**Hand-over note: servo axis for a packaging machine builder**

The customer builds carton packers with vertical lift axes. They want an AC servo motor with a holding brake, and the 380 V three-phase drive that runs it, bought as one set. They forecast 10,000 sets a year.

**Motor**
- 6 N m continuous at 3,000 rpm, 18 N m peak. It is bolted to a 300 x 300 x 12 mm plate in air at 40 °C.
- With the power off it must hold 6 N m.
- Belt pull is 600 N across the shaft, 31 mm in front of the mounting face. Bearings must last 20,000 h at full speed.
- Shaft position must be read to 0.04° or finer.
- The machine's mount is fixed: pilot 95 h7, four 9 mm holes on a 130 mm circle, 110 mm square face. The shaft end is 19 h6 for 50 mm, with its tip 55 mm from the face, a 6 mm key and an M6 end thread.
- At most 300 mm behind the mounting face, and 10 kg, so that one fitter can lift it.
- Carton dust and hose-down: IP65.

**Drive**
- It hangs in a locked cabinet at up to 40 °C. The slot is 320 high, 115 wide and 225 mm deep, without plugs, and the limit is 3.5 kg.
- Neighbours stand close, so the wall screws must be reached from the front.
- Fitters set it up without a laptop.

**Cables:** their existing sets have YD28 plugs for power (4 pins) and feedback (15), an XS12 plug for the brake, and 25- and 15-way D-subs at the drive.

**Service:** the position sensor must come off without disturbing the bearings.

**Cost:** €240 works cost for the set.

**Our side:** we build motors and drives. Assembly is bench work with hand-fed presses, and tooling must pay back within two years.

## Design

**What the axis asks of the motor**

Six newton metres at 3,000 rpm (314 rad/s) is 1.9 kW. The belt pull loads the shaft and sets the front bearing; the lift axis sets the brake. Hose-down means a closed motor without a fan, so its heat must leave through the housing and the machine's plate.

A smaller, faster motor with a 3:1 gearbox would need 9,000 rpm, and backlash of a few arc minutes would swallow the 0.04° (2.4 arc minutes). The rotor shaft is therefore the output.

**How long the core must be**

The 110 frame leaves room for a stator core 102 mm across with a 57 mm bore. At 88 mm long, 6 N m asks for a shear of 6 / (2π x 0.02825² x 0.088) = 14 kPa in the gap, ordinary for a closed motor. At a cautious 10 kPa the core grows to 120 mm and the motor to 297 mm, which uses up the 300 mm allowed.

Twelve teeth carry one coil each, 51 turns, so a phase has 204. With eight poles at an estimated 1.0 mWb each, the motor gives 1.5 N m/A: 4 A continuous and 12 A peak. At 3,000 rpm it generates 272 V between lines, which leaves margin under 380 V.

Twelve slots and eight poles cog every 15°. The magnets lie in two rows offset by 7.5°, half that step, so the rows oppose each other. Stainless sleeves 0.3 mm thick hold the tiles and leave a 0.5 mm gap to the stator.

Both cores are stamped from 0.5 mm M400-50A sheet and interlocked in the die, which saves stacking by hand.

**One profile for two housings**

Housings and covers weigh about 2.1 kg in aluminium. In cast iron they would weigh 5.6 kg and take the motor from 9 to 12.5 kg, so iron is out.

The brake sits behind the stator. One 207 mm tube could hold both, but the brake's plate would then need a seat turned 67 mm down the bore. Two lengths of one 6063 extrusion, 140 and 60 mm, clamp that plate between them on turned spigots. One profile die serves both, which suits the cost aim and the payback rule. The profile's corner channels clear the mounting bolts, and its screw ports need no drilling in the stator housing before tapping.

The stack is shrunk into its housing with 0.09 mm of interference. Aluminium outgrows steel by about 0.0011 mm per kelvin on this diameter, so the grip is gone after some 80 K. Epoxy then carries 18 N m at 18,000 / (51 x π x 102 x 88) = 0.013 MPa. A pin would pierce the sealed wall.

The front flange has solid 12 mm corners and is gravity die-cast in A356. The thinner brake plate, rear cover, encoder cover and pedestal are pressure die-cast in A380.

**Shaft and bearings under the belt**

The front bearing's centre is 45 mm behind the belt and the rear one 199 mm further back. The front bearing carries 600 x 244 / 199 = 736 N, the rear one 136 N. A 6204 rated at about 12.7 kN lasts (12.7 / 0.736)³ million turns, or about 28,000 h.

The front bearing locates the shaft both ways. The rear 6203 floats against a wave washer, because housing and shaft grow differently.

One weak place of the C45 shaft is the keyway's inner end. Taken as a plain 15.5 mm bar, it sees 33 MPa in bending and 25 MPa in torsion, 54 MPa combined. C45 yields above 300 MPa, but the belt bends the turning shaft at every revolution, so fatigue governs. The circlip groove at the front bearing, 19 mm across, also sees 33 MPa in bending. The fatigue strength at both notches isn't shown yet and must be worked out before release.

**Holding and reading the position**

The bought spring-applied brake holds 8 N m. Its hub is keyed to the shaft.

With four counts a line, a 2,000-line encoder reads 0.045° and fails; 2,500 lines read 0.036°. The encoder sits on a 1:10 cone under its own cover, so it comes off without touching the rear bearing.

**Keeping water out**

An O-ring seals each of the five spigot joints: a 1.5 mm cord in 1.2 mm of room, squeezed by 20%. A lip seal runs on the shaft's 20 mm step. Gaskets lie under the pedestal and both large sockets, and soft copper washers under the sockets' screws.

**The drive's cooling side is its chassis**

The power board measures 156 x 230 mm. Flat against a heat sink on the cabinet's wall, it would make the drive over 156 mm wide, and the slot allows 115. So the heat sink forms the left side and the power board stands parallel to it.

This 6063 extrusion also carries the power and control boards, fan, braking resistor and wall tabs. No separate chassis is needed, which again serves the cost aim.

Uncut, the thirteen fins, 36 mm deep, offer about 0.23 m². If 4% of the output is lost, 76 W in still air, at 5 W/m²K, would heat them by some 65 K, too hot beside a plastic cover. A 60 mm fan is let into the fins.

The cover is moulded in flame-retardant ABS and weighs about 0.3 kg. In 1 mm steel it would weigh about 0.7 kg and bring the drive to 3.4 kg, close to its limit.

Two stamped steel tabs put the wall screws' axes 8 mm outside the case, in line with a screwdriver from the front. The lower tab is set down on two screws first.

**Power and control**

Rectified 380 V gives 540 V. The capacitors are 400 V types, so four are wired as series pairs. The 1,200 V, 25 A module covers the 17 A crest of the 12 A peak.

A 100 ohm, 80 W resistor takes braking energy through a wire link from terminal B2 to B1, fitted at the works. Without the link the resistor would do nothing, and a load on its way down could trip the drive and fall until the brake grips. A larger outside resistor can replace the built-in one, but the link must then come off, or the module's chopper carries the current of both.

A second board carries the processor and the two D-subs. A third, behind the front, has five digits and four keys for set-up. The three FR4 boards are etched, placed and soldered to this design; connectors, bearings, brake, encoder and fan are standard purchases.

Fitters use the keys with the door open and 540 V on the terminal strip beside them, and its screws lie only 3.3 mm behind the fronts of their barriers. A clear polycarbonate cover therefore lies on the barriers and clips into the ABS cover with two pegs, at the price of a small mould. The wires leave through an 8 mm gap at its left edge, too narrow for a finger, and the nearest terminal lies 17 mm inside.

**Leads with slack where someone must reach**

Phase leads drop through a grommet under the pedestal and loop once inside it, so the socket can be lifted. The brake socket's tail is plugged on from the open rear. In the drive, ribbons join the boards, and the front one has a loop that lets the cover slide forward. The fan's leads lift out of a keyhole with their plug.

**Building on the shaft**

Bench presses can dent a bearing if the force passes through its balls, so the shaft itself stands in the nest for every press fit on it.

Cores and balance rings go on first, then the flange with the front bearing. The wound stator slides over the rotor. Brake plate, hub and brake follow, then the rear bearing, which is too large to go on before them. Shaft circlip and lip seal are fitted from the front. Brake housing, rear cover, encoder and its cover close the motor.

The drive is built outward from its heat sink. The ABS cover goes on with four screws, then the wire link and the terminals' clip-on cover, and these two must come off again before the ABS cover can.

**Check against the brief**

- **6 N m at 3,000 rpm:** to be tested. The winding is estimated at 125 °C on the customer's plate.
- **18 N m peak:** to be tested, since saturation may cost some torque.
- **Holding 6 N m:** met, 8 N m.
- **Bearing life:** met for fatigue, about 28,000 h against 20,000 h under the belt pull; the grease's life in the hot motor is to be tested.
- **Position:** met, 0.036°.
- **Mount, shaft end and connectors:** met: pilot 95 h7, four 9 mm holes on 130 mm, 110 mm square; 19 h6 for 50 mm, tip at 55 mm, 6 mm key, M6; YD28 with 4 and 15 pins, XS12, 25- and 15-way D-subs.
- **Motor length:** met, 265 of 300 mm.
- **Mass:** estimated at 9 kg and 3 kg; to be tested on the scales.
- **IP65:** to be tested.
- **Drive in its slot:** met, 282 x 102 x 201 mm over tabs, fan screws and ports, in 320 x 115 x 225 mm.
- **Drive in 40 °C cabinet air, with close neighbours:** to be tested with the braking resistor at its full 80 W, which about doubles the heat sink's 76 W.
- **Wall screws from the front, set-up by keys:** met, with the screws' axes 8 mm outside the case, and four keys and five digits in place of a laptop.
- **Encoder service:** met, but a new encoder must be phased again.
- **Lowering the lift's load:** missed so far. At 6 N m and 3,000 rpm the load returns up to 1.9 kW, which an 80 W resistor can take for only 4% of the time.
- **€240 and tooling payback:** not costed. The shared profile and the heat sink as chassis serve them, but parts, labour and tools have still to be priced at 10,000 sets a year.

Three trade-offs remain. The hot stator relies on its epoxy, whose bond must be proved hot at 18 N m, after heat cycles. The braking resistor trips the drive when it overheats, and a load on its way down can then fall until the brake grips. Before release we must therefore work out from the lift's load and cycle how large a resistor it needs; the model has only the 80 W one. The terminal screws lie open whenever their clip-on cover is off, so the cabinet must stay locked, and that cover may come off only when the mains is off and the capacitors have run down. The model has no warning of this yet; one that states the run-down time must go on the clip-on cover.

design.py (build123d, millimetres) builds the pieces and their assembly, and ends with product, the parts list, where each made piece names the folder of its shop programs. Its other words: bodies: what moves as one, the first standing still; joins: how the copies of a body hold; joints: a tree, each at 0 in the pose drawn; stops: copies that meet at the end of a range; cables: drawn only; order: each copy with the way it comes from, and how far; show: about six seconds of the product at work; stands: false if it is held, hung or bolted down; mounted: what a wall, door or bench holds; yearly: how many are made in a year; spec: the ratings, loads, sizes and flows of such a product; drives: what moves each axis; tools: tool points with their payload. Part 1 of 3:

FILE: design.py
"""AC servo motor (110 frame, 6 N m at 3000 rpm, holding brake) with its 380 V drive."""
import math

from build123d import *


# ---------------------------------------------------------------- Motor
# Its pieces lie about z, which runs backward from the flange's face; y is up.
AXIS_HEIGHT = 69.7
STOCK, FLANGE_STOCK = 0.5, 1.2  # machining stock on pressure and gravity die castings
LEAD_IN = 0.5

# Mounting face of the 110 frame: pilot 95 h7, four holes of 9 on a 130 circle
FLANGE, FLANGE_T, FLANGE_R, FLANGE_DRAFT = 110, 12, 8, 1.4
PILOT_D, PILOT_H, MOUNT_CIRCLE, MOUNT_D, MOUNT_MOUTH = 95, 5, 130, 9, 11
DISH_D, DISH_Z, HUB_D, HUB_Z = 85, -1.5, 58, -3
TIE_CIRCLE, TIE_ANGLE, TIE_HOLE, TIE_SINK_D, TIE_SINK = 112, 59, 5.5, 10, 5.5
WEB_Z, RIB_T = 2.5, 3  # inner face of the end covers' webs, and their ribs

# Extruded housing
HOUSING, LOBE, PROFILE_BORE, PORT_D = 109, 71, 101, 4.2
HOUSING_SWING = round(math.hypot(HOUSING, LOBE))
FINE_GROOVES, FINE_W, FINE_DEEP = [4.5 + 4 * k for k in range(5)], 2, 1.5
WIDE_GROOVES, WIDE_W, WIDE_DEEP = (25.5, 31), 3, 2
FLANK_GROOVES, FLANK_DEEP = (45, 49.5), 1
HOUSING_L, PLATE_T, BRAKE_HOUSING_L, ENCODER_COVER_L = 140, 7, 60, 39
PLATE_PROUD, PLATE_DRAFT = 0.8, 2
PLATE_Z = FLANGE_T + HOUSING_L
BRAKE_Z = PLATE_Z + PLATE_T
REAR_Z = BRAKE_Z + BRAKE_HOUSING_L
ENCODER_Z = REAR_Z + PLATE_T
BORE, REGISTER_L, TIE_THREAD = 102, 5.5, 14
SPIGOT_L, SPIGOT_PLAY, SPIGOT_WALL = 5, 0.04, 3.5
CORD, GROOVE_AT, GROOVE_W, GROOVE_DEEP = 1.5, 1.1, 2, 1.2  # O-ring seals on the spigots
RING_LEAD = 1.4  # length of the 20 degree lead-in of a bore that slides over an O-ring
ENCODER_COVER_D, CUP_L, ENCODER_BORE, ENCODER_WALL = 86, 38, 80, 3
EAR_ANGLE, EAR_W, EAR_T = 90 - TIE_ANGLE, 10, 4

# Bearings and seal (bore, outside, width)
SEAL, FRONT_BEARING, REAR_BEARING = (20, 42, 7), (20, 47, 14), (17, 40, 12)
FRONT_BEARING_Z, FRONT_BOSS_Z, SEAL_LAND_D, BOSS_WALL = 7, 26, 35, 4.5
FRONT_SHOULDER_Z = FRONT_BEARING_Z + FRONT_BEARING[2]
REAR_BEARING_Z, WAVE_H, REAR_HOLE_D = REAR_Z - REAR_BEARING[2], 2, 26
# Circlips (groove diameter, groove width, thickness, other rim): DIN 472 47, DIN 471 20 and 22
BORE_CLIP, FRONT_CLIP, HUB_CLIP = (49.5, 1.85, 1.75, 41.5), (19, 1.3, 1.2, 24), (21, 1.3, 1.2, 26.5)

# Cores: the die presses each sheet's half-sheared pegs into the pits of the one before; a pierced end sheet starts each stack
CORE_STEEL = "electrical steel M400-50A"
SHEET_T, SHEETS, STACK_Z = 0.5, 176, 35
STACK_L = SHEETS * SHEET_T
STACK_END = STACK_Z + STACK_L
PEG_D, PEG_H, PEG_FIT = 2, SHEET_T / 2, 0.02

# Stator: 12 slots, a coil of 51 turns on each tooth
SHRINK_FIT, STATOR_BORE, SLOTS, TOOTH_W = 0.09, 57, 12, 8
STATOR_PEG_CIRCLE, STATOR_PEGS = 93, 6
BACK_FLAT = 0.8  # behind each slot, filled with epoxy: the housing grips the stack only over its teeth
NOTCH_W, NOTCH_DEEP, NOTCH_ANGLE = 4, 1.5, 270  # clocks the stack in the winding machine and in the shrinking fixture
SLOT_TOP, SLOT_FLOOR, SLOT_MOUTH, SLOT_R = 30.2, 44.5, 2.6, 1
FILM_T, LINER_PROUD, WEDGE_T, WEDGE_WEB, GLUE_GAP = 0.25, 4, 1, 0.5, 0.05
LINER_T = FILM_T + GLUE_GAP
LINER_L, COIL_TOP = STACK_L + 2 * LINER_PROUD, SLOT_TOP + LINER_T + WEDGE_T
INSULATOR_T, INSULATOR_D, INSULATOR_H = 1.5, 96, 9

# Rotor: 8 poles in two rows of crowned tiles, offset against cogging
POLES, ROW_OFFSET, ROW_L, ROW_SHEETS = 8, 7.5, STACK_L / 2, SHEETS // 2
CORE_R, CORE_BORE, CORE_HOLE_R, CORE_HOLE_D, RIDGE_W, RIDGE_H = 24.2, 26, 18, 5, 1, 0.6
TILE_T, TILE_EDGE, TILE_ANGLE, SLEEVE_T = 3.5, 1.2, 42, 0.3
ROTOR_PEG_CIRCLE, ROTOR_PEGS = 2 * CORE_HOLE_R, 4
BALANCE_D, BALANCE_T = 52, 4
CORE_FIT, SEAT_FIT, KEY_FIT = 0.06, 0.01, 0.02  # interference of the knurled core seat, the k5 bearing seats and the P9 keyways

# Brake and encoder
BRAKE_D, BRAKE_L, BRAKE_CIRCLE, BRAKE_BORE, BRAKE_ANGLE = 85, 34, 74, 38, 30
BRAKE_HUB_Z, BRAKE_HUB_L, BRAKE_HUB_FLATS, BRAKE_SEAT_D = BRAKE_Z + 18, 18, 30, 22
BRAKE_PLUG_R, SMALL_PLUG = 32, (7.4, 5.8, 10)
ENCODER_D, ENCODER_L, ENCODER_CIRCLE, ENCODER_SHAFT_D, MOUNT_T = 48, 30, 58, 9, 0.5
TAPER, TAPER_L, ENCODER_TRIM = 1 / 10, 14, 15  # the hub's cone, and the degrees that the body turns each way in its slots
BRAKE_PILOT, ENCODER_SEAT, ENCODER_REGISTER_L = BRAKE_D + 0.2, ENCODER_CIRCLE + 10, SPIGOT_L + 0.3

# Shaft end 19 h6 x 55 with an M6 hole; keys to DIN 6885
SHAFT_D, SHAFT_OUT, SHAFT_END = 19, 55, ENCODER_Z + 16
KEY_W, KEYWAY_DEEP, KEY_ANGLE = 6, 3.5, 225
KEYWAYS = ((-31, 40), (BRAKE_HUB_Z + BRAKE_HUB_L / 2, 14))  # middle and length
SHAFT_STEPS = ((SHAFT_D, -PILOT_H), (FRONT_BEARING[0] + SEAT_FIT, FRONT_SHOULDER_Z), (26, 25), (30, STACK_Z - BALANCE_T),
               (CORE_BORE + CORE_FIT, 128), (25, BRAKE_HUB_Z), (BRAKE_SEAT_D, REAR_BEARING_Z),
               (REAR_BEARING[0] + SEAT_FIT, ENCODER_Z - 2), (ENCODER_SHAFT_D, SHAFT_END))  # diameter and where it ends
SHAFT_GROOVES = ((FRONT_CLIP, FRONT_BEARING_Z - FRONT_CLIP[1]), (HUB_CLIP, BRAKE_HUB_Z + BRAKE_HUB_L))
SHAFT_THREADS = ((6, 16), (4, 10))  # size and depth, front and rear

# Sockets: YD28 for power and encoder, XS12 for the brake
SOCKET_FLANGE, SOCKET_T, SOCKET_PITCH, SHELL_D, SHELL_H, TAIL_D, TAIL_L = 38, 3, 31, 31, 16, 26, 8
PEDESTAL, PEDESTAL_H, PEDESTAL_Z, WELL = 39, 21, 132, 29
PAD_H, PAD_ROOT, PAD_Z, PAD_THREAD = 54, 31, ENCODER_COVER_L / 2, 7
GASKET_T, GASKET_FITTED, EARTH_BOSS_D = 1, 0.8, 5
CAP_D, CAP_H, CAP_RIM_D, CAP_TAB, TETHER_X, TETHER_R, TETHER_T = 35, 13.5, 37, 27, 16.5, 8.8, 1.2
BRAKE_SOCKET_Z, BRAKE_SOCKET_THREAD = 201, 12
LEAD_HOLE_D, LEAD_HOLE_Z, MOTOR_EARTH = 14, 138, (8, 126.5)
LABEL_T, RATING_LABEL, RATING_LABEL_Z, BRAKE_LABEL, BRAKE_LABEL_Z = 0.2, (29, 37), 74, (29, 24), 175

# ---------------------------------------------------------------- Drive
# x runs to the right from the cover's left face, y backward from its front, z up from its lower front edge.
DRIVE_AT, DRIVE_TURN = (118.8, -1.8), -3
COVER_W, COVER_H, COVER_DEPTH, WALL, COVER_DRAFT = 72, 250, 187, 2.5, 0.5
SLOPE = math.tan(math.radians(COVER_DRAFT))
NOSE, COVER_EDGE, COVER_R = 20.5, 6, 1.5
RAIL_H = 0.4  # the cover bears on the sawn heat sink only along its springy free edges
BAY_W, BAY_H, BAY_Z, BAY_DEEP, BAY_LIP = 35, 128, 101, 15, 10
BEZEL, BEZEL_AT, BEZEL_T, BEZEL_SINK, PANEL_T = (60, 37.5), (36, 224.5), 1, 1.5, 3.5
BEZEL_GATE, GATE_RELIEF = 4, 0.7  # width of the bezel's gate, and the room that the cover leaves for its vestige
WINDOW, WINDOW_Z = (40, 16), 229
BUTTON, BUTTON_Z, BUTTON_PITCH, BUTTON_L, BUTTON_RIM = (8.2, 6), 215, 10.2, 5, 1
BUTTON_HOLE = (BUTTON[0] + 0.8, BUTTON[1] + 0.8, 1.2)
BUTTON_XS = [BEZEL_AT[0] + (k - 1.5) * BUTTON_PITCH for k in range(4)]
SWITCH_H, PLUNGER_D, KEY_TRAVEL = 9.5, 3.5, 0.3
MODEL_LABEL, MODEL_LABEL_Z = (31, 5.5), 246.3
COVER_SCREW_X, COVER_SCREW_YS, COVER_THREAD, COVER_SINK_D = 12, (35, 176), 7, 6.9
VENT, VENT_PITCH, VENT_COUNT, VENT_Y, VENT_ZS = (2.5, 26), 7, 16, 110, (30, 220)

# Heat sink
FIN_TIP_X, BASE_X, SEAT_X, REAR_WALL_T = -28, 8, 16, 4
FINS, FIN_PITCH, FIRST_FIN, FIN_TIP, FIN_ROOT = 13, 9, 22.2, 2.4, 3
SINK_FRONT, SINK_RIGHT = FIRST_FIN - FIN_ROOT / 2, 70.5
BEADED_FINS, BEAD_D = (1, 4, 5, 8), 5
FAN, FAN_T, FAN_PITCH, FAN_AT, FAN_X = 60, 15, 50, (65.5, 116.5), -24
FAN_POCKET, FAN_POCKET_AT, SPOT_D = (63, 64), (FIRST_FIN + 5 * FIN_PITCH, FAN_AT[1]), 9.525
LAND_GAPS, LAND_X, FAN_THREAD = (1, 2, 7), 4, 6  # raised floors take the fan's screws blind, and leave the module's seat unbroken
GUARD_WIRE, GUARD_RINGS = 1.5, (16, 28, 40, 52)
RESISTOR, RESISTOR_AT, RESISTOR_PITCH = (30, 100, 8), (157, 110), 110
RESISTOR_LEADS_AT = (RESISTOR_AT[0], RESISTOR_AT[1] + 40)  # its body covers the hole that takes its leads into the case
BUSH_D, SLIT_W, BUSH_AT = 5.5, 3.175, (FIRST_FIN + 5.5 * FIN_PITCH, 242.5)  # keyhole from which the fan's leads lift out with their plug
DRIVE_EARTH, LUG_T = (FIRST_FIN + 3.5 * FIN_PITCH, 50), 0.8
TAB_W, TAB_X, TAB_T, TAB_RISE, TAB_SLOT, TAB_SLOT_PITCH, TAB_SLOT_DEEP, TAB_CORNER = 42, 37.5, 1.9, 15, 6.5, 29, 9.5, 2.5
TAB_STEP, TAB_LEG, TAB_SCREW_PITCH, TAB_SCREW_AT = 8, 20, 24, 10
TAB_ZS = (COVER_H + 1, -1)  # both tabs stand clear of the case, for a screwdriver from the front

# Terminals and ports: 13-way barrier strip; DB-25 and DA-15 to IEC 60807-3 (pins, flange, screws, shell, height)
TERMINALS = "R S T B2 B1 B+ U V W FG FG L1 L2".split()
TERMINAL_PITCH, TERMINAL_X, TERMINAL_PIN_Y, TERMINAL_HOLE, TERMINAL_LAND = 9.525, 24.5, 23, 1.6, 3.5
STRIP_X, STRIP_W, STRIP_FRONT, STRIP_DECK, STRIP_BACK, BARRIER_T = 17, 17.5, 2, 9.5, 17, 1.5
TERMINAL_ZS = [BAY_Z + (6 - k) * TERMINAL_PITCH for k in range(len(TERMINALS))]
STRIP_FOOT, STRIP_HEEL, STRIP_EAR = 10, 2.5, 8
LID_T, LID_LEFT, LID_PLAY = 1.5, 1, 0.6  # clip-on cover of the terminals
LID_PEG_D, LID_PEG_FIT, LID_PEGS = 2, 0.04, [(6, BAY_Z + side * 61.5) for side in (-1, 1)]
COMMAND_PORT, ENCODER_PORT = (25, 53, 47.04, 38.4, 127), (15, 39.1, 33.32, 24.7, 72.5)
PORT_W, PORT_T, PORT_RISE, PORT_HOLE_Y = 12.5, 0.8, 6.3, 9.1

# Boards and their large parts; places are (y, z), on the display board (x, z)
BOARD_T, BOARD_HOLE, LOW_SPACER, HIGH_SPACER, FOIL_T = 1.6, 3.2, 12, 18, 0.5
POWER_X = SEAT_X + LOW_SPACER
POWER_TOP = POWER_X + BOARD_T
CONTROL_X = POWER_TOP + HIGH_SPACER
CONTROL_TOP = CONTROL_X + BOARD_T
PORT_X = CONTROL_TOP + PORT_RISE
POWER_BOARD, CONTROL_BOARD, DISPLAY_BOARD = (19, 8, 175, 238), (3, 18, 106, 184), (5, 191, 67, 245)
SHARED_POSTS = [(FIRST_FIN + gap * FIN_PITCH, z) for gap in (0.5, 8.5) for z in (24, 178)]
STRIP_POSTS = [(SHARED_POSTS[0][0], z) for z in (TERMINAL_ZS[-1] - TERMINAL_PITCH, TERMINAL_ZS[0] + TERMINAL_PITCH)]
OUTER_POSTS = [(SHARED_POSTS[0][0], 232), (167, 232), (167, 100), (167, 14)]
POWER_POSTS = SHARED_POSTS + OUTER_POSTS + STRIP_POSTS
MODULE, MODULE_AT, MODULE_PITCH, DRIVER_HOLE = (42.5, 56.7), (FIRST_FIN + 7.5 * FIN_PITCH, 108), 53, 9
MODULE_SCREWS = [(MODULE_AT[0] + side * MODULE_PITCH / 2, MODULE_AT[1]) for side in (-1, 1)]
CAPACITOR_D, CAPACITOR_H, CAPACITORS = 30, 35, [(y, z) for z in (168, 201) for y in (124, 157)]
RELAY_AT, SUPPLY_AT = (90, 210), (135, 24)
SENSORS = [*(((45 + 15.5 * k, 66), 180) for k in range(3)), ((136, 143), 270)]  # place and turn: phases U, V, W and the bus
FAN_PLUG_AT, THERMOSTAT_PLUG_AT, RESISTOR_PLUGS = (70, 228), (166, 135), ((118, 221), (136, 221))
EARTH_PAD_AT, EARTH_PAD_HOLE = (31.5, TERMINAL_ZS[TERMINALS.index("FG")] - TERMINAL_PITCH / 2), 2.15
POWER_HEADER_AT, CONTROL_HEADER_AT, PANEL_HEADER_AT = (165, 76), (98, 76), (44, 174)
DISPLAY_Y, DISPLAY_POSTS = 12, [(x, z) for x in (9.5, 62.5) for z in (206, 240.5)]
DISPLAY_HEADER_AT, DIGIT_XS = (44, 203), [BEZEL_AT[0] + 8.2 * k for k in range(-2, 3)]
RIBBON_CORES = "+5V +5V GND GND UH UL VH VL WH WL CHOP RELAY GND IU IV TRIP BUSP BUSN HOT GND"
PANEL_CORES = "+5V GND DATA CLOCK LOAD GND KEY1 KEY2 KEY3 KEY4"

# Screws: pitch, clearance hole, and the heads (diameter, height, key) of ISO 4762 and ISO 7045
PITCH, CLEAR = {3: 0.5, 4: 0.7, 5: 0.8, 6: 1}, {3: 3.4, 4: 4.5}
WASHER_T = 0.5
CAP_HEAD, PAN_HEAD = {3: (5.5, 3, 2.5), 4: (7, 4, 3), 5: (8.5, 5, 4)}, {2.9: (5.6, 2.4), 3: (5.6, 2.4), 3.5: (7, 2.6), 4: (8, 3.1)}

UP = (Align.CENTER, Align.CENTER, Align.MIN)
DOWN = (Align.CENTER, Align.CENTER, Align.MAX)
CUT = Mode.SUBTRACT


# ---------------------------------------------------------------- Sketches and features that pieces share
def tan(degrees):
    return math.tan(math.radians(degrees))


def polar(r, degrees):
    return r * math.cos(math.radians(degrees)), r * math.sin(math.radians(degrees))


def circle_of(d, count, start=0):
    return [polar(d / 2, start + 360 * k / count) for k in range(count)]


def square_of(pitch, at=(0, 0)):
    return [(at[0] + a * pitch / 2, at[1] + b * pitch / 2) for a, b in ((-1, -1), (1, -1), (1, 1), (-1, 1))]


def outline(points, plane=Plane.XY):
    """A face through points (x, y), or (x, y, corner radius)."""
    with BuildSketch() as sketch:
        add(Face(Wire.make_polygon([p[:2] for p in points])))
        for p in points:
            if len(p) > 2:
                fillet(sketch.vertices().sort_by_distance((p[0], p[1], 0))[0], p[2])
    return plane * sketch.sketch.face()


def half_section(points):
    """The face that is revolved about z, through points (r, z)."""
    return outline(points, Plane.XZ)


def pad(w, h, r=0, at=(0, 0), plane=Plane.XY):
    """A rectangle with round corners."""
    with BuildSketch() as sketch:
        with Locations(at):
            RectangleRounded(w, h, r) if r else Rectangle(w, h)
    return plane * sketch.sketch.face()


def span(x0, y0, x1, y1, r=0, plane=Plane.XY):
    """A rectangle between two corners."""
    return pad(x1 - x0, y1 - y0, r, ((x0 + x1) / 2, (y0 + y1) / 2), plane)


def band(bore, outside, z0, z1):
    """The half section of a plain ring."""
    return span(bore / 2, min(z0, z1), outside / 2, max(z0, z1), plane=Plane.XZ)


def level(z):
    return Plane.XY.offset(z)


def behind(y):
    """The plane parallel to the drive's front, with x to the right and z up."""
    return Plane.XZ.offset(-y)


def drill_depth(d, thread):
    return thread + 3 * PITCH[d]


def blind_thread(d, depth):
    """The room of a tapped hole that goes down from z = 0, with its core hole and the drill's point."""
    core, floor = (d - PITCH[d]) / 2, -drill_depth(d, depth)
    with BuildPart() as room:
        revolve(half_section([(0, 1), (d / 2, 1), (d / 2, -depth), (core, -depth), (core, floor), (0, floor - core * tan(31))]), Axis.Z)
    return room.part


def cast_spigot(bore, z, way, floor, stock=STOCK):
    """Half section of a spigot as cast, on the face at z, pointing that way; its inside runs down to floor."""
    r, tip = bore / 2, z + way * (SPIGOT_L + stock)
    return [(r + stock + SPIGOT_L * tan(3), z + way * stock, stock + 0.3), (r + stock, tip), (r - SPIGOT_WALL, tip),
            (r - SPIGOT_WALL - abs(tip - floor) * tan(5), floor, stock + 0.5)]


def spigot_line(bore, z, way):
    """The turned line of that spigot, from its tip out along the face."""
    r, tip = (bore - SPIGOT_PLAY) / 2, z + way * SPIGOT_L
    return [(r - SPIGOT_WALL - 1, tip), (r - LEAD_IN, tip), (r, tip - way * LEAD_IN), (r, z), (FLANGE * 0.7, z)]


def groove_walls(z, way):
    return z + way * GROOVE_AT, z + way * (GROOVE_AT + GROOVE_W)


def spigot_cuts(bore, z, way):
    """What the lathe takes off a spigot and its face, and the O-ring's groove."""
    line, clear = spigot_line(bore, z, way), z + way * (SPIGOT_L + 2)
    return [half_section([*line, (line[-1][0], clear), (line[0][0], clear)]),
            band(bore - 2 * GROOVE_DEEP, bore + 1, *groove_walls(z, way))]


def seat_line(d, mouth, floor, inner_d, lead=LEAD_IN):
    """The turned line of a bore, from its lead-in, which is lead long, down to its shoulder."""
    way = math.copysign(1, floor - mouth)
    return [(d / 2 + LEAD_IN + LEAD_IN / lead, mouth - way), (d / 2, mouth + way * lead), (d / 2, floor), (inner_d / 2, floor)]


def seat_cut(d, mouth, floor, lead=LEAD_IN):
    line = seat_line(d, mouth, floor, 0, lead)
    return half_section([*line, (0, line[0][1])])


def rib(r0, r1, height):
    """A drafted rib along x on an end cover's web."""
    with BuildPart() as part:
        start = WEB_Z - math.copysign(1, height)
        extrude(span(r0, -RIB_T / 2 - 0.5, r1, RIB_T / 2 + 0.5, plane=Plane((0, 0, start), (1, 0, 0), (0, 0, height))), abs(height) + 1, taper=4)
    return part.part


def cross(plane):
    """The housing's outline without its grooves, for the plates that stand just proud of it."""
    side, lobe = HOUSING + 2 * PLATE_PROUD, LOBE + 2 * PLATE_PROUD
    with BuildSketch() as sketch:
        Rectangle(side, lobe)
        Rectangle(lobe, side)
        Rectangle(side, lobe / 2, rotation=45)
        Rectangle(side, lobe / 2, rotation=-45)
        fillet(sketch.vertices(), 1.5)
    return plane * sketch.sketch.face()


def well(plane):
    """The opening under a large socket: a square whose corners are left for the screws."""
    a, b = WELL / 2, WELL / 2 - 3.5
    return outline([(x, y, 4) for x, y in ((a, -b), (a, b), (b, a), (-b, a), (-a, b), (-a, -b), (-b, -a), (b, -a))], plane)


def housing_profile():
    """The extrusion: four ribbed lobes, with corner channels for the mounting bolts and four screw ports."""
    face = HOUSING / 2
    with BuildSketch() as sketch:
        RectangleRounded(HOUSING, LOBE, 1)
        RectangleRounded(LOBE, HOUSING, 1)
        Circle(face - 0.1)
        for places, width, deep in ((FINE_GROOVES, FINE_W, FINE_DEEP), (WIDE_GROOVES, WIDE_W, WIDE_DEEP)):
            sides = [(a * face, b * at) for at in places for a in (-1, 1) for b in (-1, 1)]
            with Locations(*sides):
                RectangleRounded(2 * deep, width, 0.5, mode=CUT)
            with Locations(*[(at, y) for y, at in sides if abs(at) > PEDESTAL / 2]):
                RectangleRounded(width, 2 * deep, 0.5, mode=CUT)
        with PolarLocations(0, 4):
            with Locations(*[(at, side * LOBE / 2) for at in FLANK_GROOVES for side in (-1, 1)]):
                RectangleRounded(FINE_W, 2 * FLANK_DEEP, 0.5, mode=CUT)
        Circle(PROFILE_BORE / 2, mode=CUT)
        with PolarLocations(TIE_CIRCLE / 2, 4, TIE_ANGLE):
            Circle(PORT_D / 2, mode=CUT)
    return sketch.sketch.face()


def slot_half(x, inset=0):
    """Half the width of a stator slot at x, between parallel-sided teeth."""
    return x * tan(180 / SLOTS) - (TOOTH_W / 2 + inset) / math.cos(math.pi / SLOTS)


def slot_points():
    half = [(STATOR_BORE / 2 - 1.5, SLOT_MOUTH / 2), (SLOT_TOP, SLOT_MOUTH / 2),
            (SLOT_TOP, slot_half(SLOT_TOP), SLOT_R), (SLOT_FLOOR, slot_half(SLOT_FLOOR), SLOT_R)]
    return [(p[0], -p[1], *p[2:]) for p in half] + half[::-1]


def clocking_notch():
    """In the stator's back, behind the tooth that lies along x."""
    half, floor = NOTCH_W / 2, BORE / 2 - NOTCH_DEEP
    return [(floor, -half, 0.5), (BORE / 2 + 0.5, -half), (BORE / 2 + 0.5, half), (floor, half, 0.5)]


def stator_pegs():
    return circle_of(STATOR_PEG_CIRCLE, STATOR_PEGS)


def rotor_pegs():
    return circle_of(ROTOR_PEG_CIRCLE, ROTOR_PEGS, 180 / POLES)


def lamination(face, pegs, pierced=False):
    """One sheet of a stack, with a peg above and a pit below at each interlock; the end sheet has holes there."""
    with BuildPart() as part:
        extrude(face, SHEET_T)
        with Locations(*pegs):
            if pierced:
                Hole(PEG_D / 2)
            else:
                Cylinder((PEG_D + PEG_FIT) / 2, SHEET_T + PEG_H, align=UP)
                Cylinder(PEG_D / 2, PEG_H, align=UP, mode=CUT)
    return part.part


def shaft_line():
    """The shaft's outline from its front end to its rear end, with a lead-in and a flat shoulder at every step, and the encoder's cone."""
    line, start, before = [], -SHAFT_OUT, 0
    for (d, end), (after, _) in zip(SHAFT_STEPS, (*SHAFT_STEPS[1:], (0, 0))):
        first, last = (min(LEAD_IN, 0.3 * max(d - other, 0)) for other in (before, after))
        line += [(d / 2 - first, start), (d / 2, start + first), (d / 2, end - last), (d / 2 - last, end)]
        start, before = end, d
    cone = [(ENCODER_SHAFT_D / 2, SHAFT_END - TAPER_L), ((ENCODER_SHAFT_D - TAPER * TAPER_L) / 2, SHAFT_END)]
    return list(dict.fromkeys(line[:-2] + cone))


# ---------------------------------------------------------------- Motor: made pieces
def front_flange_casting():
    """The hub is cast shut, under its sprue."""
    stock = FLANGE_STOCK
    boss, seat, back, floor = FRONT_BEARING[1] / 2 + BOSS_WALL, FRONT_BEARING[1] / 2 - stock, FLANGE_T + stock, FRONT_BEARING_Z + stock
    grown = back * tan(FLANGE_DRAFT)
    with BuildPart() as part:
        extrude(pad(FLANGE + 2 * grown, FLANGE + 2 * grown, FLANGE_R + grown, plane=Plane.YX.offset(-back)), back + stock, taper=FLANGE_DRAFT)
        Cylinder(BORE / 2 + 2, 4 * FLANGE_T, mode=CUT)
        revolve(half_section([
            (FLANGE / 2 - 0.1, -stock), (FLANGE / 2 - 0.1, back), *cast_spigot(BORE, FLANGE_T, 1, WEB_Z, stock),
            (boss + 1, WEB_Z, 1.5), (boss, FRONT_BOSS_Z, 1), (seat, FRONT_BOSS_Z), (seat - 0.75, floor, 1.5), (0, floor), (0, HUB_Z),
            (HUB_D / 2, HUB_Z, 1), (HUB_D / 2 + 1, DISH_Z, 1.5), (DISH_D / 2 - 1, DISH_Z, 1.5), (DISH_D / 2, -PILOT_H, 0.8),
            (PILOT_D / 2 + stock, -PILOT_H), (PILOT_D / 2 + stock + 0.2, -stock, 1.5)]), Axis.Z)
        with PolarLocations(0, 8):
            add(rib(boss - 1, BORE / 2 - 2, 9))
    return part.part


def pilot_line():
    return [(PILOT_D / 2 - LEAD_IN - 1, -PILOT_H - 1), (PILOT_D / 2, -PILOT_H + LEAD_IN), (PILOT_D / 2, 0), (FLANGE * 0.7, 0)]


def make_front_flange():
    with BuildPart() as part:
        add(front_flange_casting())
        for cut in (half_section([*pilot_line(), (FLANGE * 0.7, -PILOT_H - 1)]), *spigot_cuts(BORE, FLANGE_T, 1),
                    seat_cut(SEAL[1], HUB_Z, HUB_Z + SEAL[2]), seat_cut(FRONT_BEARING[1], FRONT_BOSS_Z, FRONT_BEARING_Z),
                    band(0, SEAL_LAND_D, HUB_Z, FRONT_BOSS_Z), band(SEAL[1], BORE_CLIP[0], FRONT_SHOULDER_Z, FRONT_SHOULDER_Z + BORE_CLIP[1])):
            revolve(cut, Axis.Z, mode=CUT)
        with PolarLocations(MOUNT_CIRCLE / 2, 4, 45), Locations(Rot(180, 0, 0)):
            CounterSinkHole(MOUNT_D / 2, MOUNT_MOUTH / 2, counter_sink_angle=90)
        with PolarLocations(TIE_CIRCLE / 2, 4, TIE_ANGLE), Locations(Rot(180, 0, 0)):
            CounterBoreHole(TIE_HOLE / 2, TIE_SINK_D / 2, TIE_SINK)
    return part.part


def make_stator_housing():
    with BuildPart() as part:
        extrude(housing_profile(), HOUSING_L)
        revolve(seat_cut(BORE, 0, STACK_END - FLANGE_T, RING_LEAD), Axis.Z, mode=CUT)
        revolve(seat_cut(BORE, HOUSING_L, HOUSING_L - REGISTER_L, RING_LEAD), Axis.Z, mode=CUT)
        with Locations((0, 0, 0), (0, 0, HOUSING_L)), PolarLocations(TIE_CIRCLE / 2, 4, TIE_ANGLE):
            Cylinder(2.5, 2 * TIE_THREAD, mode=CUT)
        with BuildSketch(behind(HOUSING / 2)):  # lead hole, earth screw and the pedestal's screws
            with Locations((0, LEAD_HOLE_Z - FLANGE_T)):
                Circle(LEAD_HOLE_D / 2)
            with Locations((MOTOR_EARTH[0], MOTOR_EARTH[1] - FLANGE_T)):
                Circle(2)
            with Locations(*square_of(SOCKET_PITCH, (0, PEDESTAL_Z - FLANGE_T))):
                Circle(1.5)
        extrude(amount=10, mode=CUT)
    return part.part


def make_brake_housing():
    with BuildPart() as part:
        extrude(housing_profile(), BRAKE_HOUSING_L)
        revolve(seat_cut(BORE, 0, REGISTER_L, RING_LEAD), Axis.Z, mode=CUT)
        revolve(seat_cut(BORE, BRAKE_HOUSING_L, BRAKE_HOUSING_L - REGISTER_L, RING_LEAD), Axis.Z, mode=CUT)
        with PolarLocations(TIE_CIRCLE / 2, 4, TIE_ANGLE):
            Hole(TIE_HOLE / 2)
        with BuildSketch(behind(HOUSING / 2)), Locations((0, BRAKE_SOCKET_Z - BRAKE_Z)):
            Circle(BRAKE_SOCKET_THREAD / 2)
        extrude(amount=10, mode=CUT)
    return part.part


def brake_plate_casting():
    back = PLATE_T + STOCK
    with BuildPart() as part:
        extrude(cross(level(-STOCK)), back + STOCK, taper=PLATE_DRAFT)
        Cylinder(BORE / 2 + 2, 4 * PLATE_T, mode=CUT)
        revolve(half_section([(BORE / 2 + 3, -STOCK), *cast_spigot(BORE, 0, -1, WEB_Z), (BRAKE_BORE / 2 + 0.4, WEB_Z),
                              (BRAKE_BORE / 2, back), *cast_spigot(BORE, PLATE_T, 1, back)[::-1], (BORE / 2 + 3, back)]), Axis.Z)
        with Locations((0, 0, WEB_Z + 1)), PolarLocations(BRAKE_CIRCLE / 2, 3, BRAKE_ANGLE):  # screw bosses
            Cone(4.5, 5, 4, align=DOWN)
    return part.part


def make_brake_plate():
    with BuildPart() as part:
        add(brake_plate_casting())
        for cut in (*spigot_cuts(BORE, 0, -1), *spigot_cuts(BORE, PLATE_T, 1), band(0, BRAKE_PILOT, PLATE_T, PLATE_T + 1)):
            revolve(cut, Axis.Z, mode=CUT)
        with PolarLocations(TIE_CIRCLE / 2, 4, TIE_ANGLE):
            Hole(TIE_HOLE / 2)
        with PolarLocations(BRAKE_CIRCLE / 2, 3, BRAKE_ANGLE):
            Hole(2)
    return part.part


def rear_cover_casting():
    back, mouth = PLATE_T + STOCK, -REAR_BEARING[2] - 1
    boss, seat = REAR_BEARING[1] / 2 + BOSS_WALL, REAR_BEARING[1] / 2 - 0.3
    with BuildPart() as part:
        extrude(cross(level(-STOCK)), back + STOCK, taper=PLATE_DRAFT)
        Cylinder(BORE / 2 + 2, 4 * PLATE_T, mode=CUT)
        revolve(half_section([
            (BORE / 2 + 3, -STOCK), *cast_spigot(BORE, 0, -1, WEB_Z), (boss + 0.8, WEB_Z, 1.5), (boss, mouth, 1), (seat, mouth),
            (seat - 0.65, WAVE_H - STOCK, 0.8), (REAR_HOLE_D / 2 + 0.45, WAVE_H - STOCK), (REAR_HOLE_D / 2, back),
            *cast_spigot(ENCODER_BORE, PLATE_T, 1, back)[::-1], (BORE / 2 + 3, back)]), Axis.Z)
        with PolarLocations(0, 6):
            add(rib(boss - 1, BORE / 2 - 2, -5))
    return part.part


def make_rear_cover():
    with BuildPart() as part:
        add(rear_cover_casting())
        for cut in (*spigot_cuts(BORE, 0, -1), *spigot_cuts(ENCODER_BORE, PLATE_T, 1),
                    seat_cut(REAR_BEARING[1], -REAR_BEARING[2] - 1, WAVE_H), band(0, ENCODER_SEAT, PLATE_T, PLATE_T + 1)):
            revolve(cut, Axis.Z, mode=CUT)
        with PolarLocations(TIE_CIRCLE / 2, 4, TIE_ANGLE):
            Hole(TIE_HOLE / 2)
        with PolarLocations(TIE_CIRCLE / 2, 4, EAR_ANGLE):
            Hole(2)
        with PolarLocations(ENCODER_CIRCLE / 2, 3, BRAKE_ANGLE):
            Hole(1.5)
    return part.part


def encoder_cover_room():
    r, end = ENCODER_BORE / 2 - STOCK, CUP_L - ENCODER_WALL
    with BuildPart() as room:
        revolve(half_section([(0, -1), (r, -1), (r - (end + 1) * tan(1.7), end, 2), (0, end)]), Axis.Z)
    return room.part


def encoder_cover_well():
    with BuildPart() as room:
        extrude(well(Plane((0, PAD_H + 1, PAD_Z), (1, 0, 0), (0, -1, 0))), PAD_H - PAD_ROOT - 2, taper=3)
    return room.part


def encoder_cover_casting():
    r, length = ENCODER_COVER_D / 2, ENCODER_COVER_L + STOCK
    with BuildPart() as part:
        revolve(half_section([(0, -STOCK), (r, -STOCK), (r - length * tan(1), CUP_L, 4), (0, CUP_L)]), Axis.Z)
        wide, narrow = PEDESTAL / 2 + 0.3, PEDESTAL / 2 + 0.3 - length * tan(1)
        extrude(outline([(-wide, -STOCK), (wide, -STOCK), (narrow, ENCODER_COVER_L, 2), (-narrow, ENCODER_COVER_L, 2)], behind(PAD_H)), PAD_H - PAD_ROOT)
        with BuildSketch(level(-STOCK)), PolarLocations(TIE_CIRCLE / 2 - 10, 4, EAR_ANGLE):
            SlotCenterToCenter(20, EAR_W)
        extrude(amount=EAR_T + STOCK, taper=3)
        add(encoder_cover_room(), mode=CUT)
        add(encoder_cover_well(), mode=CUT)
    return part.part


def make_encoder_cover():
    with BuildPart() as part:
        add(encoder_cover_casting())
        split(bisect_by=Plane.XY)
        revolve(seat_cut(ENCODER_BORE, 0, ENCODER_REGISTER_L, RING_LEAD), Axis.Z, mode=CUT)
        with PolarLocations(TIE_CIRCLE / 2, 4, EAR_ANGLE):
            Hole(CLEAR[4] / 2)
        with Locations(*[Location((x, PAD_H, z), (-90, 0, 0)) for x, z in square_of(SOCKET_PITCH, (0, PAD_Z))]):
            add(blind_thread(3, PAD_THREAD), mode=CUT)
    return part.part


def pedestal_casting():
    """Its bosses stop the gaskets' squeeze. They and their seats are bare of paint, and earth it and the socket's shell on the housing."""
    with BuildPart() as part:
        extrude(pad(PEDESTAL, PEDESTAL, 3), PEDESTAL_H, taper=1.2)
        extrude(well(Plane.YX.offset(-PEDESTAL_H)), PEDESTAL_H, taper=-2.5, mode=CUT)
        with Locations((0, 0, -GASKET_FITTED)), Locations(*square_of(SOCKET_PITCH)):
            Cylinder(EARTH_BOSS_D / 2, PEDESTAL_H + 2 * GASKET_FITTED, align=UP)
    return part.part


def make_pedestal():
    with BuildPart() as part:
        add(pedestal_casting())
        with Locations(*square_of(SOCKET_PITCH)):
            Hole(CLEAR[3] / 2)
    return part.part


def make_gasket():
    with BuildPart() as part:
        extrude(pad(PEDESTAL, PEDESTAL, 3), GASKET_T)
        Hole(WELL / 2)
        with Locations(*square_of(SOCKET_PITCH)):
            Hole(EARTH_BOSS_D / 2)
    return part.part


def stator_face():
    with BuildSketch() as sketch:
        Circle((BORE + SHRINK_FIT) / 2)
        Circle(STATOR_BORE / 2, mode=CUT)
        with PolarLocations(0, SLOTS, 180 / SLOTS):
            add(outline(slot_points()), mode=CUT)
            add(span(BORE / 2 - BACK_FLAT, -10, BORE / 2 + 1, 10), mode=CUT)
        add(outline(clocking_notch()), rotation=NOTCH_ANGLE, mode=CUT)
    return sketch.sketch.face()


def make_stator_lamination():
    return lamination(stator_face(), stator_pegs())


def make_stator_end_lamination():
    return lamination(stator_face(), stator_pegs(), pierced=True)


def make_end_insulator():
    """Covers the stack's end; its two walls keep the coil heads off the rotor and the housing, and two ribs on each tooth lift them over the liners."""
    inner, outer, lean = STATOR_BORE / 2 + 0.1, INSULATOR_D / 2, 0.1
    with BuildPart() as part:
        revolve(half_section([(inner, 0), (outer, 0), (outer - lean, INSULATOR_H), (outer - INSULATOR_T + lean, INSULATOR_H),
                              (outer - INSULATOR_T, INSULATOR_T), (inner + 1.4, INSULATOR_T), (inner + 1.4 - lean, INSULATOR_H),
                              (inner + lean, INSULATOR_H)]), Axis.Z)
        flank, crest = TOOTH_W / 2, LINER_PROUD + LINER_T
        for y0, y1 in ((-flank, INSULATOR_T - flank), (flank - INSULATOR_T, flank)):
            saddle = outline([(y0, INSULATOR_T), (y1, INSULATOR_T), (y1, crest, 0.5), (y0, crest, 0.5)], Plane.YZ.offset(COIL_TOP))
            extrude([saddle.rotate(Axis.Z, 360 * k / SLOTS) for k in range(SLOTS)], SLOT_FLOOR - SLOT_R - COIL_TOP)
        with BuildSketch(), PolarLocations(0, SLOTS, 180 / SLOTS):
            add(outline(slot_points()))
        extrude(amount=INSULATOR_T, mode=CUT)
        mouth = SLOT_MOUTH / 2
        gap = outline([(-mouth, INSULATOR_T), (mouth, INSULATOR_T), (mouth + 1, INSULATOR_H), (-mouth - 1, INSULATOR_H)], Plane.YZ.offset(inner - 2))
        for k in range(SLOTS):
            extrude(gap.rotate(Axis.Z, 360 * (k + 0.5) / SLOTS), 4, mode=CUT)
    return part.part


def liner_line(inset):
    top, floor, radius = SLOT_TOP + inset, SLOT_FLOOR - inset, SLOT_R - inset
    half = [(top, SLOT_MOUTH / 2), (top, slot_half(top, inset), radius), (floor, slot_half(floor, inset), radius)]
    return [(p[0], -p[1], *p[2:]) for p in half] + half[::-1]


def make_slot_liner():
    """Film, folded four times: it wraps under the tooth tips to the slot's mouth, and stands proud of the core at both ends."""
    with BuildPart() as part:
        extrude(outline(liner_line(GLUE_GAP) + liner_line(LINER_T)[::-1]), LINER_L)
    return part.part


def make_slot_wedge():
    """Lies inside the liner on its lips, which leaves 3.5 of creepage to the iron; its web parts the two phases that share the slot."""
    seat = SLOT_TOP + LINER_T
    narrow, wide = (slot_half(x, LINER_T + 0.05) for x in (seat, COIL_TOP))
    with BuildPart() as part:
        with BuildSketch():
            add(outline([(seat, -narrow, 0.5), (COIL_TOP, -wide), (COIL_TOP, wide), (seat, narrow, 0.5)]))
            add(span(seat, -WEDGE_WEB / 2, SLOT_FLOOR - LINER_T - 0.2, WEDGE_WEB / 2))
        extrude(amount=LINER_L)
    return part.part


def rotor_face():
    with BuildSketch() as sketch:
        Circle(CORE_R)
        with PolarLocations(CORE_R, POLES, 180 / POLES):  # ridges that place the tiles
            Rectangle(2 * RIDGE_H, RIDGE_W)
        with PolarLocations(CORE_HOLE_R, POLES):
            Circle(CORE_HOLE_D / 2, mode=CUT)
        Circle(CORE_BORE / 2, mode=CUT)
    return sketch.sketch.face()


def make_rotor_lamination():
    return lamination(rotor_face(), rotor_pegs())


def make_rotor_end_lamination():
    return lamination(rotor_face(), rotor_pegs(), pierced=True)


def make_rotor_sleeve():
    with BuildPart() as part:
        revolve(band(2 * (CORE_R + TILE_T), 2 * (CORE_R + TILE_T + SLEEVE_T), 0, ROW_L - 1), Axis.Z)
    return part.part


def make_balance_ring():
    with BuildPart() as part:
        revolve(band(CORE_BORE, BALANCE_D, 0, BALANCE_T), Axis.Z)
        chamfer(part.edges().filter_by(GeomType.CIRCLE).sort_by(SortBy.RADIUS)[:2], LEAD_IN)
    return part.part


def make_shaft():
    with BuildPart() as part:
        revolve(half_section([(0, -SHAFT_OUT), *shaft_line(), (0, SHAFT_END)]), Axis.Z)
        for clip, z in SHAFT_GROOVES:
            revolve(band(clip[0], clip[3], z, z + clip[1]), Axis.Z, mode=CUT)
        for (z, length), d in zip(KEYWAYS, (SHAFT_D, BRAKE_SEAT_D)):
            with BuildSketch(Plane.YZ.offset(d / 2 - KEYWAY_DEEP)), Locations((0, z)):
                SlotOverall(length, KEY_W - KEY_FIT, rotation=90)
            extrude(amount=KEY_W, mode=CUT)
        for thread, end in zip(SHAFT_THREADS, (Location((0, 0, -SHAFT_OUT), (180, 0, 0)), Location((0, 0, SHAFT_END)))):
            with Locations(end):
                add(blind_thread(*thread), mode=CUT)
                Cone(0, thread[0] / 2 + 0.5, (thread[0] / 2 + 0.5) / tan(30), align=DOWN, mode=CUT)  # centre for grinding
    return part.part


def make_label(size):
    with BuildPart() as part:
        extrude(pad(*size, 1.5), LABEL_T)
    return part.part


def make_rating_label():
    return make_label(RATING_LABEL)


def make_brake_label():
    return make_label(BRAKE_LABEL)


# ---------------------------------------------------------------- Motor: bought pieces
def make_coil():
    """Wound round one tooth, which lies along x; each side fills half a slot down to the wedge, and the heads rise clear of it."""
    top, floor, length = COIL_TOP, SLOT_FLOOR - LINER_T, LINER_L
    neck = slot_half(top, LINER_T)
    side, head = (outline([(top + rise, -0.3), (top, -neck), (floor, -slot_half(floor, LINER_T), 1), (floor, -0.3, 2)], level(z)).rotate(Axis.Z, 180 / SLOTS)
                  for rise, z in ((0, 0), ((neck - 0.3) * tan(180 / SLOTS), length / 2)))
    corner = Axis((0, TOOTH_W / 2, length / 2), (1, 0, 0))
    with BuildPart() as part:
        extrude(side, length / 2)
        revolve(head, corner, 90)
        extrude(head.rotate(corner, 90), TOOTH_W / 2)
        mirror(about=Plane.XZ)
        mirror(about=Plane.XY)
    return part.part


def make_magnet():
    half = TILE_ANGLE / 2
    with BuildPart() as part:
        with BuildSketch():
            with BuildLine():
                seat = CenterArc((0, 0), CORE_R + GLUE_GAP, -half, TILE_ANGLE)
                crown = ThreePointArc(polar(CORE_R + TILE_EDGE, -half), (CORE_R + TILE_T, 0), polar(CORE_R + TILE_EDGE, half))
                Line(seat @ 0, crown @ 0)
                Line(seat @ 1, crown @ 1)
            make_face()
        extrude(amount=ROW_L - 0.2, dir=(0, 0, 1))
    return part.part


def make_bearing_ring(size, inner):
    bore, outside, width = size
    between = bore + 0.32 * (outside - bore)
    with BuildPart() as part:
        if inner:
            revolve(band(bore, between, 0, width), Axis.Z)
            revolve(band(between - 1, between, 0.35 * width, 0.65 * width), Axis.Z, mode=CUT)  # raceway
            chamfer(part.edges().filter_by(GeomType.CIRCLE).sort_by(SortBy.RADIUS)[:2], 0.6)
        else:
            revolve(band(between + 0.1, outside - 1, 0.3, width - 0.3), Axis.Z)  # balls, cage and seals
            revolve(band(between - 0.9, between + 1, 0.35 * width + 0.03, 0.65 * width - 0.03), Axis.Z)
            revolve(band(outside - 0.25 * (outside - bore), outside, 0, width), Axis.Z)
            chamfer(part.edges().filter_by(GeomType.CIRCLE).sort_by(SortBy.RADIUS)[-2:], 0.6)
    return part.part


def make_circlip(size):
    groove, _, thickness, rim = size
    with BuildPart() as part:
        with BuildSketch():
            Circle(max(groove, rim) / 2)
            Circle(min(groove, rim) / 2, mode=CUT)
            eye = rim / 2 + math.copysign(0.3, rim - groove)
            with Locations(*[(-math.sqrt(eye ** 2 - 9), y) for y in (-3, 3)]):
                Circle(2)
                Circle(1, mode=CUT)
            with Locations((-groove / 2, 0)):
                Rectangle(groove / 2, 2.4, mode=CUT)
        extrude(amount=thickness)
    return part.part


def make_wave_washer():
    """Three waves, drawn at the fitted height."""
    strip, outer = 0.5, REAR_BEARING[1] / 2 - 0.3
    rises = (0, 0, 0.25, 0.75, 1, 1, 0.75, 0.25, 0)
    with BuildPart() as part:
        for wave in range(3):
            loft([span(outer - 3, rise * (WAVE_H - strip), outer, rise * (WAVE_H - strip) + strip, plane=Plane.XZ).rotate(Axis.Z, 120 * wave + 15 * k)
                  for k, rise in enumerate(rises)], ruled=True)
    return part.part


def make_lip_seal():
    lip, rim, width = SEAL[0] / 2 - 0.15, SEAL[1] / 2 + 0.1, SEAL[2]
    with BuildPart() as part:
        revolve(half_section([(lip + 0.4, 0.8), (14, 0.8), (14.5, 0), (rim, 0), (rim, width - 0.6), (rim - 0.6, width), (rim - 2, width),
                              (rim - 2, 2.4), (12.5, 2.4), (12.5, 6), (lip + 0.6, 6), (lip, 5), (lip + 1, 2.4)]), Axis.Z)
    return part.part


def make_o_ring(bore):
    """Drawn as it sits, stretched by 2 to 3% onto its groove."""
    with BuildPart() as part:
        Torus(bore / 2 - GROOVE_DEEP + CORD / 2 - 0.05, CORD / 2)
    return part.part


def make_key(length):
    with BuildPart() as part:
        with BuildSketch(Plane.YZ):
            SlotOverall(length, KEY_W, rotation=90)
        extrude(amount=KEY_W)
    return part.part


def make_brake():
    """Magnet body with coil and springs, armature, three distance tubes and the counter plate."""
    with BuildPart() as part:
        revolve(band(BRAKE_BORE, BRAKE_D, 0, 26), Axis.Z)
        chamfer(part.edges().group_by(Axis.Z)[0].sort_by(SortBy.LENGTH)[-1], 0.3)
        revolve(band(BRAKE_D - 6, BRAKE_D, 20.7, 21), Axis.Z, mode=CUT)
        revolve(band(BRAKE_BORE + 12, BRAKE_D, BRAKE_L - 3, BRAKE_L), Axis.Z)
        with PolarLocations(BRAKE_CIRCLE / 2, 3, BRAKE_ANGLE):
            Cylinder(4, BRAKE_L, align=UP)
            Hole(CLEAR[4] / 2)
    return part.part


def make_brake_hub():
    with BuildPart() as part:
        with BuildSketch():
            RegularPolygon(BRAKE_HUB_FLATS / 2, 6, major_radius=False)
            Circle(BRAKE_SEAT_D / 2 + 0.01, mode=CUT)
            add(span(0, -KEY_W / 2, BRAKE_SEAT_D / 2 + 2.8, KEY_W / 2), mode=CUT)
        extrude(amount=BRAKE_HUB_L)
    return part.part


def make_brake_disc():
    """The lined disc slides on the hub's hexagon, and finds its own place between armature and counter plate."""
    with BuildPart() as part:
        revolve(band(0, 64, 26.1, BRAKE_L - 3.1), Axis.Z)
        with BuildSketch():
            RegularPolygon(BRAKE_HUB_FLATS / 2 + 0.04, 6, major_radius=False)
        extrude(amount=BRAKE_L, mode=CUT)
    return part.part


def make_encoder():
    trim = CenterArc((0, 0), ENCODER_CIRCLE / 2, -ENCODER_TRIM, 2 * ENCODER_TRIM).edge()
    with BuildPart() as part:
        revolve(half_section([(14, 0), (20, 0), (20, 3), (ENCODER_D / 2, 3), (ENCODER_D / 2, ENCODER_L, 2), (7.1, ENCODER_L), (7.1, 3), (14, 3)]), Axis.Z)
        with BuildSketch(), PolarLocations(0, 3, BRAKE_ANGLE):  # spring mount
            add(span(16, -4, ENCODER_CIRCLE / 2, 4))
            SlotArc(trim, 8)
            SlotArc(trim, CLEAR[3], mode=CUT)
        extrude(amount=MOUNT_T)
        extrude(span(-9, 20, 9, 27, 1, level(PAD_Z - 4)), 8)  # keyed plug of the lead
    return part.part


def make_encoder_hub():
    """Its screw draws it onto the shaft's 1:10 cone, while a spanner holds the flats that stand out of the encoder."""
    end, r = SHAFT_END - ENCODER_Z, ENCODER_SHAFT_D / 2
    with BuildPart() as part:
        revolve(half_section([(r, end - TAPER_L), (7, end - TAPER_L), (7, ENCODER_L + 3.5), (4, ENCODER_L + 3.5), (4, end + 4), (CLEAR[4] / 2, end + 4),
                              (CLEAR[4] / 2, end + 1), (r - TAPER * (TAPER_L + 1) / 2, end + 1)]), Axis.Z)
        with Locations((0, 0, ENCODER_L + 0.5)), GridLocations(14, 0, 2, 1):
            Box(2, 14, 3, align=UP, mode=CUT)
    return part.part


def make_socket(pins, pin_d):
    with BuildPart() as part:
        extrude(pad(SOCKET_FLANGE, SOCKET_FLANGE, 3), SOCKET_T)
        revolve(band(SHELL_D - 4, SHELL_D, SOCKET_T, SOCKET_T + SHELL_H), Axis.Z)
        extrude(pad(2, 3, at=(0, SHELL_D / 2 - 2)), SHELL_H)  # polarising key
        Cylinder(TAIL_D / 2, TAIL_L - 3, align=DOWN)
        with Locations((0, 0, -TAIL_L)), Locations(*pins):
            Cylinder(pin_d / 2, TAIL_L + SHELL_H - 1, align=UP)
        with Locations(*square_of(SOCKET_PITCH)):
            Hole(CLEAR[3] / 2)
    return part.part

def make_dust_cap():
    """With its pull tab, and its tether whose eye lies on the socket's flange; z = 0 is the socket's mouth."""
    lid, skirt, grip = 2, 2 - CAP_H, SHELL_D / 2 - 0.35
    with BuildPart() as part:
        revolve(half_section([(0, 0), (grip, 0), (grip, skirt), (CAP_D / 2, skirt), (CAP_D / 2, 0.3), (CAP_RIM_D / 2, 0.3),
                              (CAP_RIM_D / 2, lid, 0.8), (14, lid), (13.5, lid - 0.5), (0, lid - 0.5)]), Axis.Z)
        extrude(outline([(-16, 7), (-21, 3.5, 3), (-CAP_TAB, 3, 2), (-CAP_TAB, -3, 2), (-21, -3.5, 3), (-16, -7)], level(0.3)), 1.4)
        revolve(band(SHELL_D + 0.2, CAP_D, -SHELL_H, TETHER_T + 0.3 - SHELL_H), Axis.Z)
        with BuildSketch(Plane.XZ):
            with Locations((TETHER_X, TETHER_R - SHELL_H)):
                Circle(TETHER_R)
                Circle(TETHER_R - TETHER_T, mode=CUT)
            Rectangle(CAP_D - 1, 4 * CAP_H, mode=CUT)
        extrude(amount=3, both=True)
    return part.part


def make_brake_socket():
    with BuildPart() as part:
        revolve(half_section([(0, -6), (BRAKE_SOCKET_THREAD / 2, -6), (BRAKE_SOCKET_THREAD / 2, 0), (8.5, 0), (8.5, 2), (7, 2), (7, 11),
                              (5.8, 11), (5.8, 3), (0, 3)]), Axis.Z)
        with GridLocations(17, 0, 2, 1):  # spanner flats
            Box(2, 17, 2, align=UP, mode=CUT)
        with Locations((0, 0, 3)), PolarLocations(2.5, 3, 90):
            Cylinder(0.5, 6, align=UP)
    return part.part


def make_washer(bore, outside, thickness):
    with BuildPart() as part:
        revolve(band(bore, outside, 0, thickness), Axis.Z)
    return part.part


def make_grommet(hole, wall):
    """Its flange lies on z = 0, and its sleeve goes down through the wall."""
    with BuildPart() as part:
        revolve(band(0.8 * hole, hole + 0.2, -wall, 0), Axis.Z)
        revolve(band(0.8 * hole, hole + 2.5, 0, 1.5), Axis.Z)
    return part.part


def make_ring_lug():
    with BuildPart() as part:
        revolve(band(4.3, 8, 0, LUG_T), Axis.Z)
        extrude(span(3, -1.8, 7, 1.8), LUG_T)
        extrude(span(6, -1.8, 11, 1.8), 3.4)
    return part.part


def make_cap_screw(d, length):
    head, height, key = CAP_HEAD[d]
    with BuildPart() as part:
        revolve(half_section([(0, -length), (0.38 * d, -length), (d / 2, 0.12 * d - length), (d / 2, 0), (head / 2, 0),
                              (head / 2, 0.9 * height), (0.45 * head, height), (0, height)]), Axis.Z)
        with BuildSketch(level(height)):
            RegularPolygon(key / 2, 6, major_radius=False)
        extrude(amount=-0.55 * height, mode=CUT)
    return part.part


def make_pan_screw(d, length):
    head, height = PAN_HEAD[d]
    with BuildPart() as part:
        revolve(half_section([(0, -length), (0.38 * d, -length), (d / 2, 0.12 * d - length), (d / 2, 0), (head / 2, 0),
                              (head / 2, height, 0.55 * height), (0, height)]), Axis.Z)
        for plane in (Plane.XZ, Plane.YZ):  # cross recess
            extrude(outline([(-0.1 * head, 0.35 * height), (0.1 * head, 0.35 * height), (0.3 * head, height), (-0.3 * head, height)], plane),
                    0.12 * d, both=True, mode=CUT)
    return part.part


def make_sunk_screw(d, length):
    with BuildPart() as part:
        revolve(half_section([(0, -length), (0.4 * d, -length), (d / 2, 0.1 * d - length), (d / 2, -0.62 * d), (1.12 * d, 0), (0, 0)]), Axis.Z)
        with BuildSketch():
            RegularPolygon(d / 3, 6, major_radius=False)
        extrude(amount=-0.44 * d, mode=CUT)
    return part.part


# ---------------------------------------------------------------- Drive: made pieces
def sink_points():
    """The heat sink's section: base, rear wall and thirteen tapered fins."""
    wall = COVER_DEPTH - REAR_WALL_T
    points = [(SEAT_X, SINK_FRONT, 0.5), (SEAT_X, wall, 2), (SINK_RIGHT, wall, 0.5), (SINK_RIGHT, COVER_DEPTH, 0.5),
              (FIN_TIP_X, COVER_DEPTH, 0.5), (FIN_TIP_X, wall, 0.5), (BASE_X, wall, 2)]
    for k in reversed(range(FINS)):
        y, (rear, front) = FIRST_FIN + k * FIN_PITCH, (LAND_X if gap in LAND_GAPS else BASE_X for gap in (k, k - 1))
        points += [(rear, y + FIN_ROOT / 2, 0.8), (FIN_TIP_X, y + FIN_TIP / 2, 0.8), (FIN_TIP_X, y - FIN_TIP / 2, 0.8), (front, y - FIN_ROOT / 2, 0.8)]
    return points[:-1]


def sink_section(points):
    """Four of the fins end in round beads."""
    with BuildSketch() as sketch:
        add(outline(points))
        with Locations(*[(FIN_TIP_X + BEAD_D / 2 - 0.1, FIRST_FIN + k * FIN_PITCH) for k in BEADED_FINS]):
            Circle(BEAD_D / 2)
    return sketch.sketch.face()


def sink_ends(y):
    """Heights of the heat sink's two ends at y: they are sawn to the slope of the cover."""
    return WALL + RAIL_H - y * SLOPE, COVER_H - WALL - RAIL_H + y * SLOPE


def tab_screws():
    return [(TAB_X + side * TAB_SCREW_PITCH / 2, z) for z in (TAB_ZS[0] - TAB_SCREW_AT, TAB_ZS[1] + TAB_SCREW_AT) for side in (-1, 1)]


def resistor_screws():
    return [(RESISTOR_AT[0], RESISTOR_AT[1] + side * RESISTOR_PITCH / 2) for side in (-1, 1)]


def make_heat_sink():
    (low, high), (rear_low, rear_high) = sink_ends(0), sink_ends(COVER_DEPTH + 1)
    with BuildPart() as part:
        extrude(sink_section(sink_points()), COVER_H)
        extrude(outline([(0, low), (COVER_DEPTH + 1, rear_low), (COVER_DEPTH + 1, rear_high), (0, high)], Plane.YZ), 100, both=True, mode=Mode.INTERSECT)
        extrude(pad(*FAN_POCKET, 0, FAN_POCKET_AT, Plane.YZ.offset(FAN_X + FAN_T)), FIN_TIP_X, mode=CUT)
        with BuildSketch(Plane.YZ.offset(LAND_X)), Locations(*square_of(FAN_PITCH, FAN_AT)):  # spot faces
            Circle(SPOT_D / 2)
        extrude(amount=FIN_TIP_X - LAND_X, mode=CUT)
        with Locations(*[Location((LAND_X, *at), (0, -90, 0)) for at in square_of(FAN_PITCH, FAN_AT)]):
            add(blind_thread(3, FAN_THREAD), mode=CUT)
        with BuildSketch(Plane.YZ.offset(SEAT_X)):
            with Locations(*MODULE_SCREWS, *resistor_screws(), DRIVE_EARTH):
                Circle(2)
            with Locations(RESISTOR_LEADS_AT):
                Circle(LEAD_HOLE_D / 2)
            with Locations(BUSH_AT):
                Circle(BUSH_D / 2)
                Rectangle(SLIT_W, 2 * BUSH_D, align=(Align.CENTER, Align.MIN))
            with Locations(*POWER_POSTS):
                Circle(1.5)
        extrude(amount=BASE_X - SEAT_X - 1, mode=CUT)
        with BuildSketch(behind(COVER_DEPTH)), Locations(*tab_screws()):
            Circle(2)
        extrude(amount=REAR_WALL_T, mode=CUT)
        for y in COVER_SCREW_YS:
            with Locations(Location((COVER_SCREW_X, y, sink_ends(y)[0]), (180, 0, 0)), Location((COVER_SCREW_X, y, sink_ends(y)[1]))):
                add(blind_thread(3, COVER_THREAD), mode=CUT)
    return part.part


def drafted(x0, z0, x1, z1, y0, y1, draft, r=0):
    """A block from y0 back to y1, whose sides spread backward by draft."""
    grow, (w, h) = (y1 - y0) * tan(draft), (x1 - x0, z1 - z0)
    with BuildPart() as block:
        add(Pos(x0, y0, z0) * Solid.make_wedge(w, y1 - y0, h, -grow, -grow, w + grow, h + grow))
        if r:
            fillet([edge for edge in block.edges() if y0 + 1 < edge.center().Y < y1 - 1], r)
    return block.part


def cover_room():
    inset, back = WALL - WALL * SLOPE, COVER_DEPTH + 1
    with BuildPart() as room:
        add(drafted(inset, inset + RAIL_H, COVER_W / 2, COVER_H - inset - RAIL_H, WALL, back, COVER_DRAFT, 1))
        add(drafted(SEAT_X + 2, inset, COVER_W - inset, COVER_H - inset, WALL, back, COVER_DRAFT, 1))
    return room.part
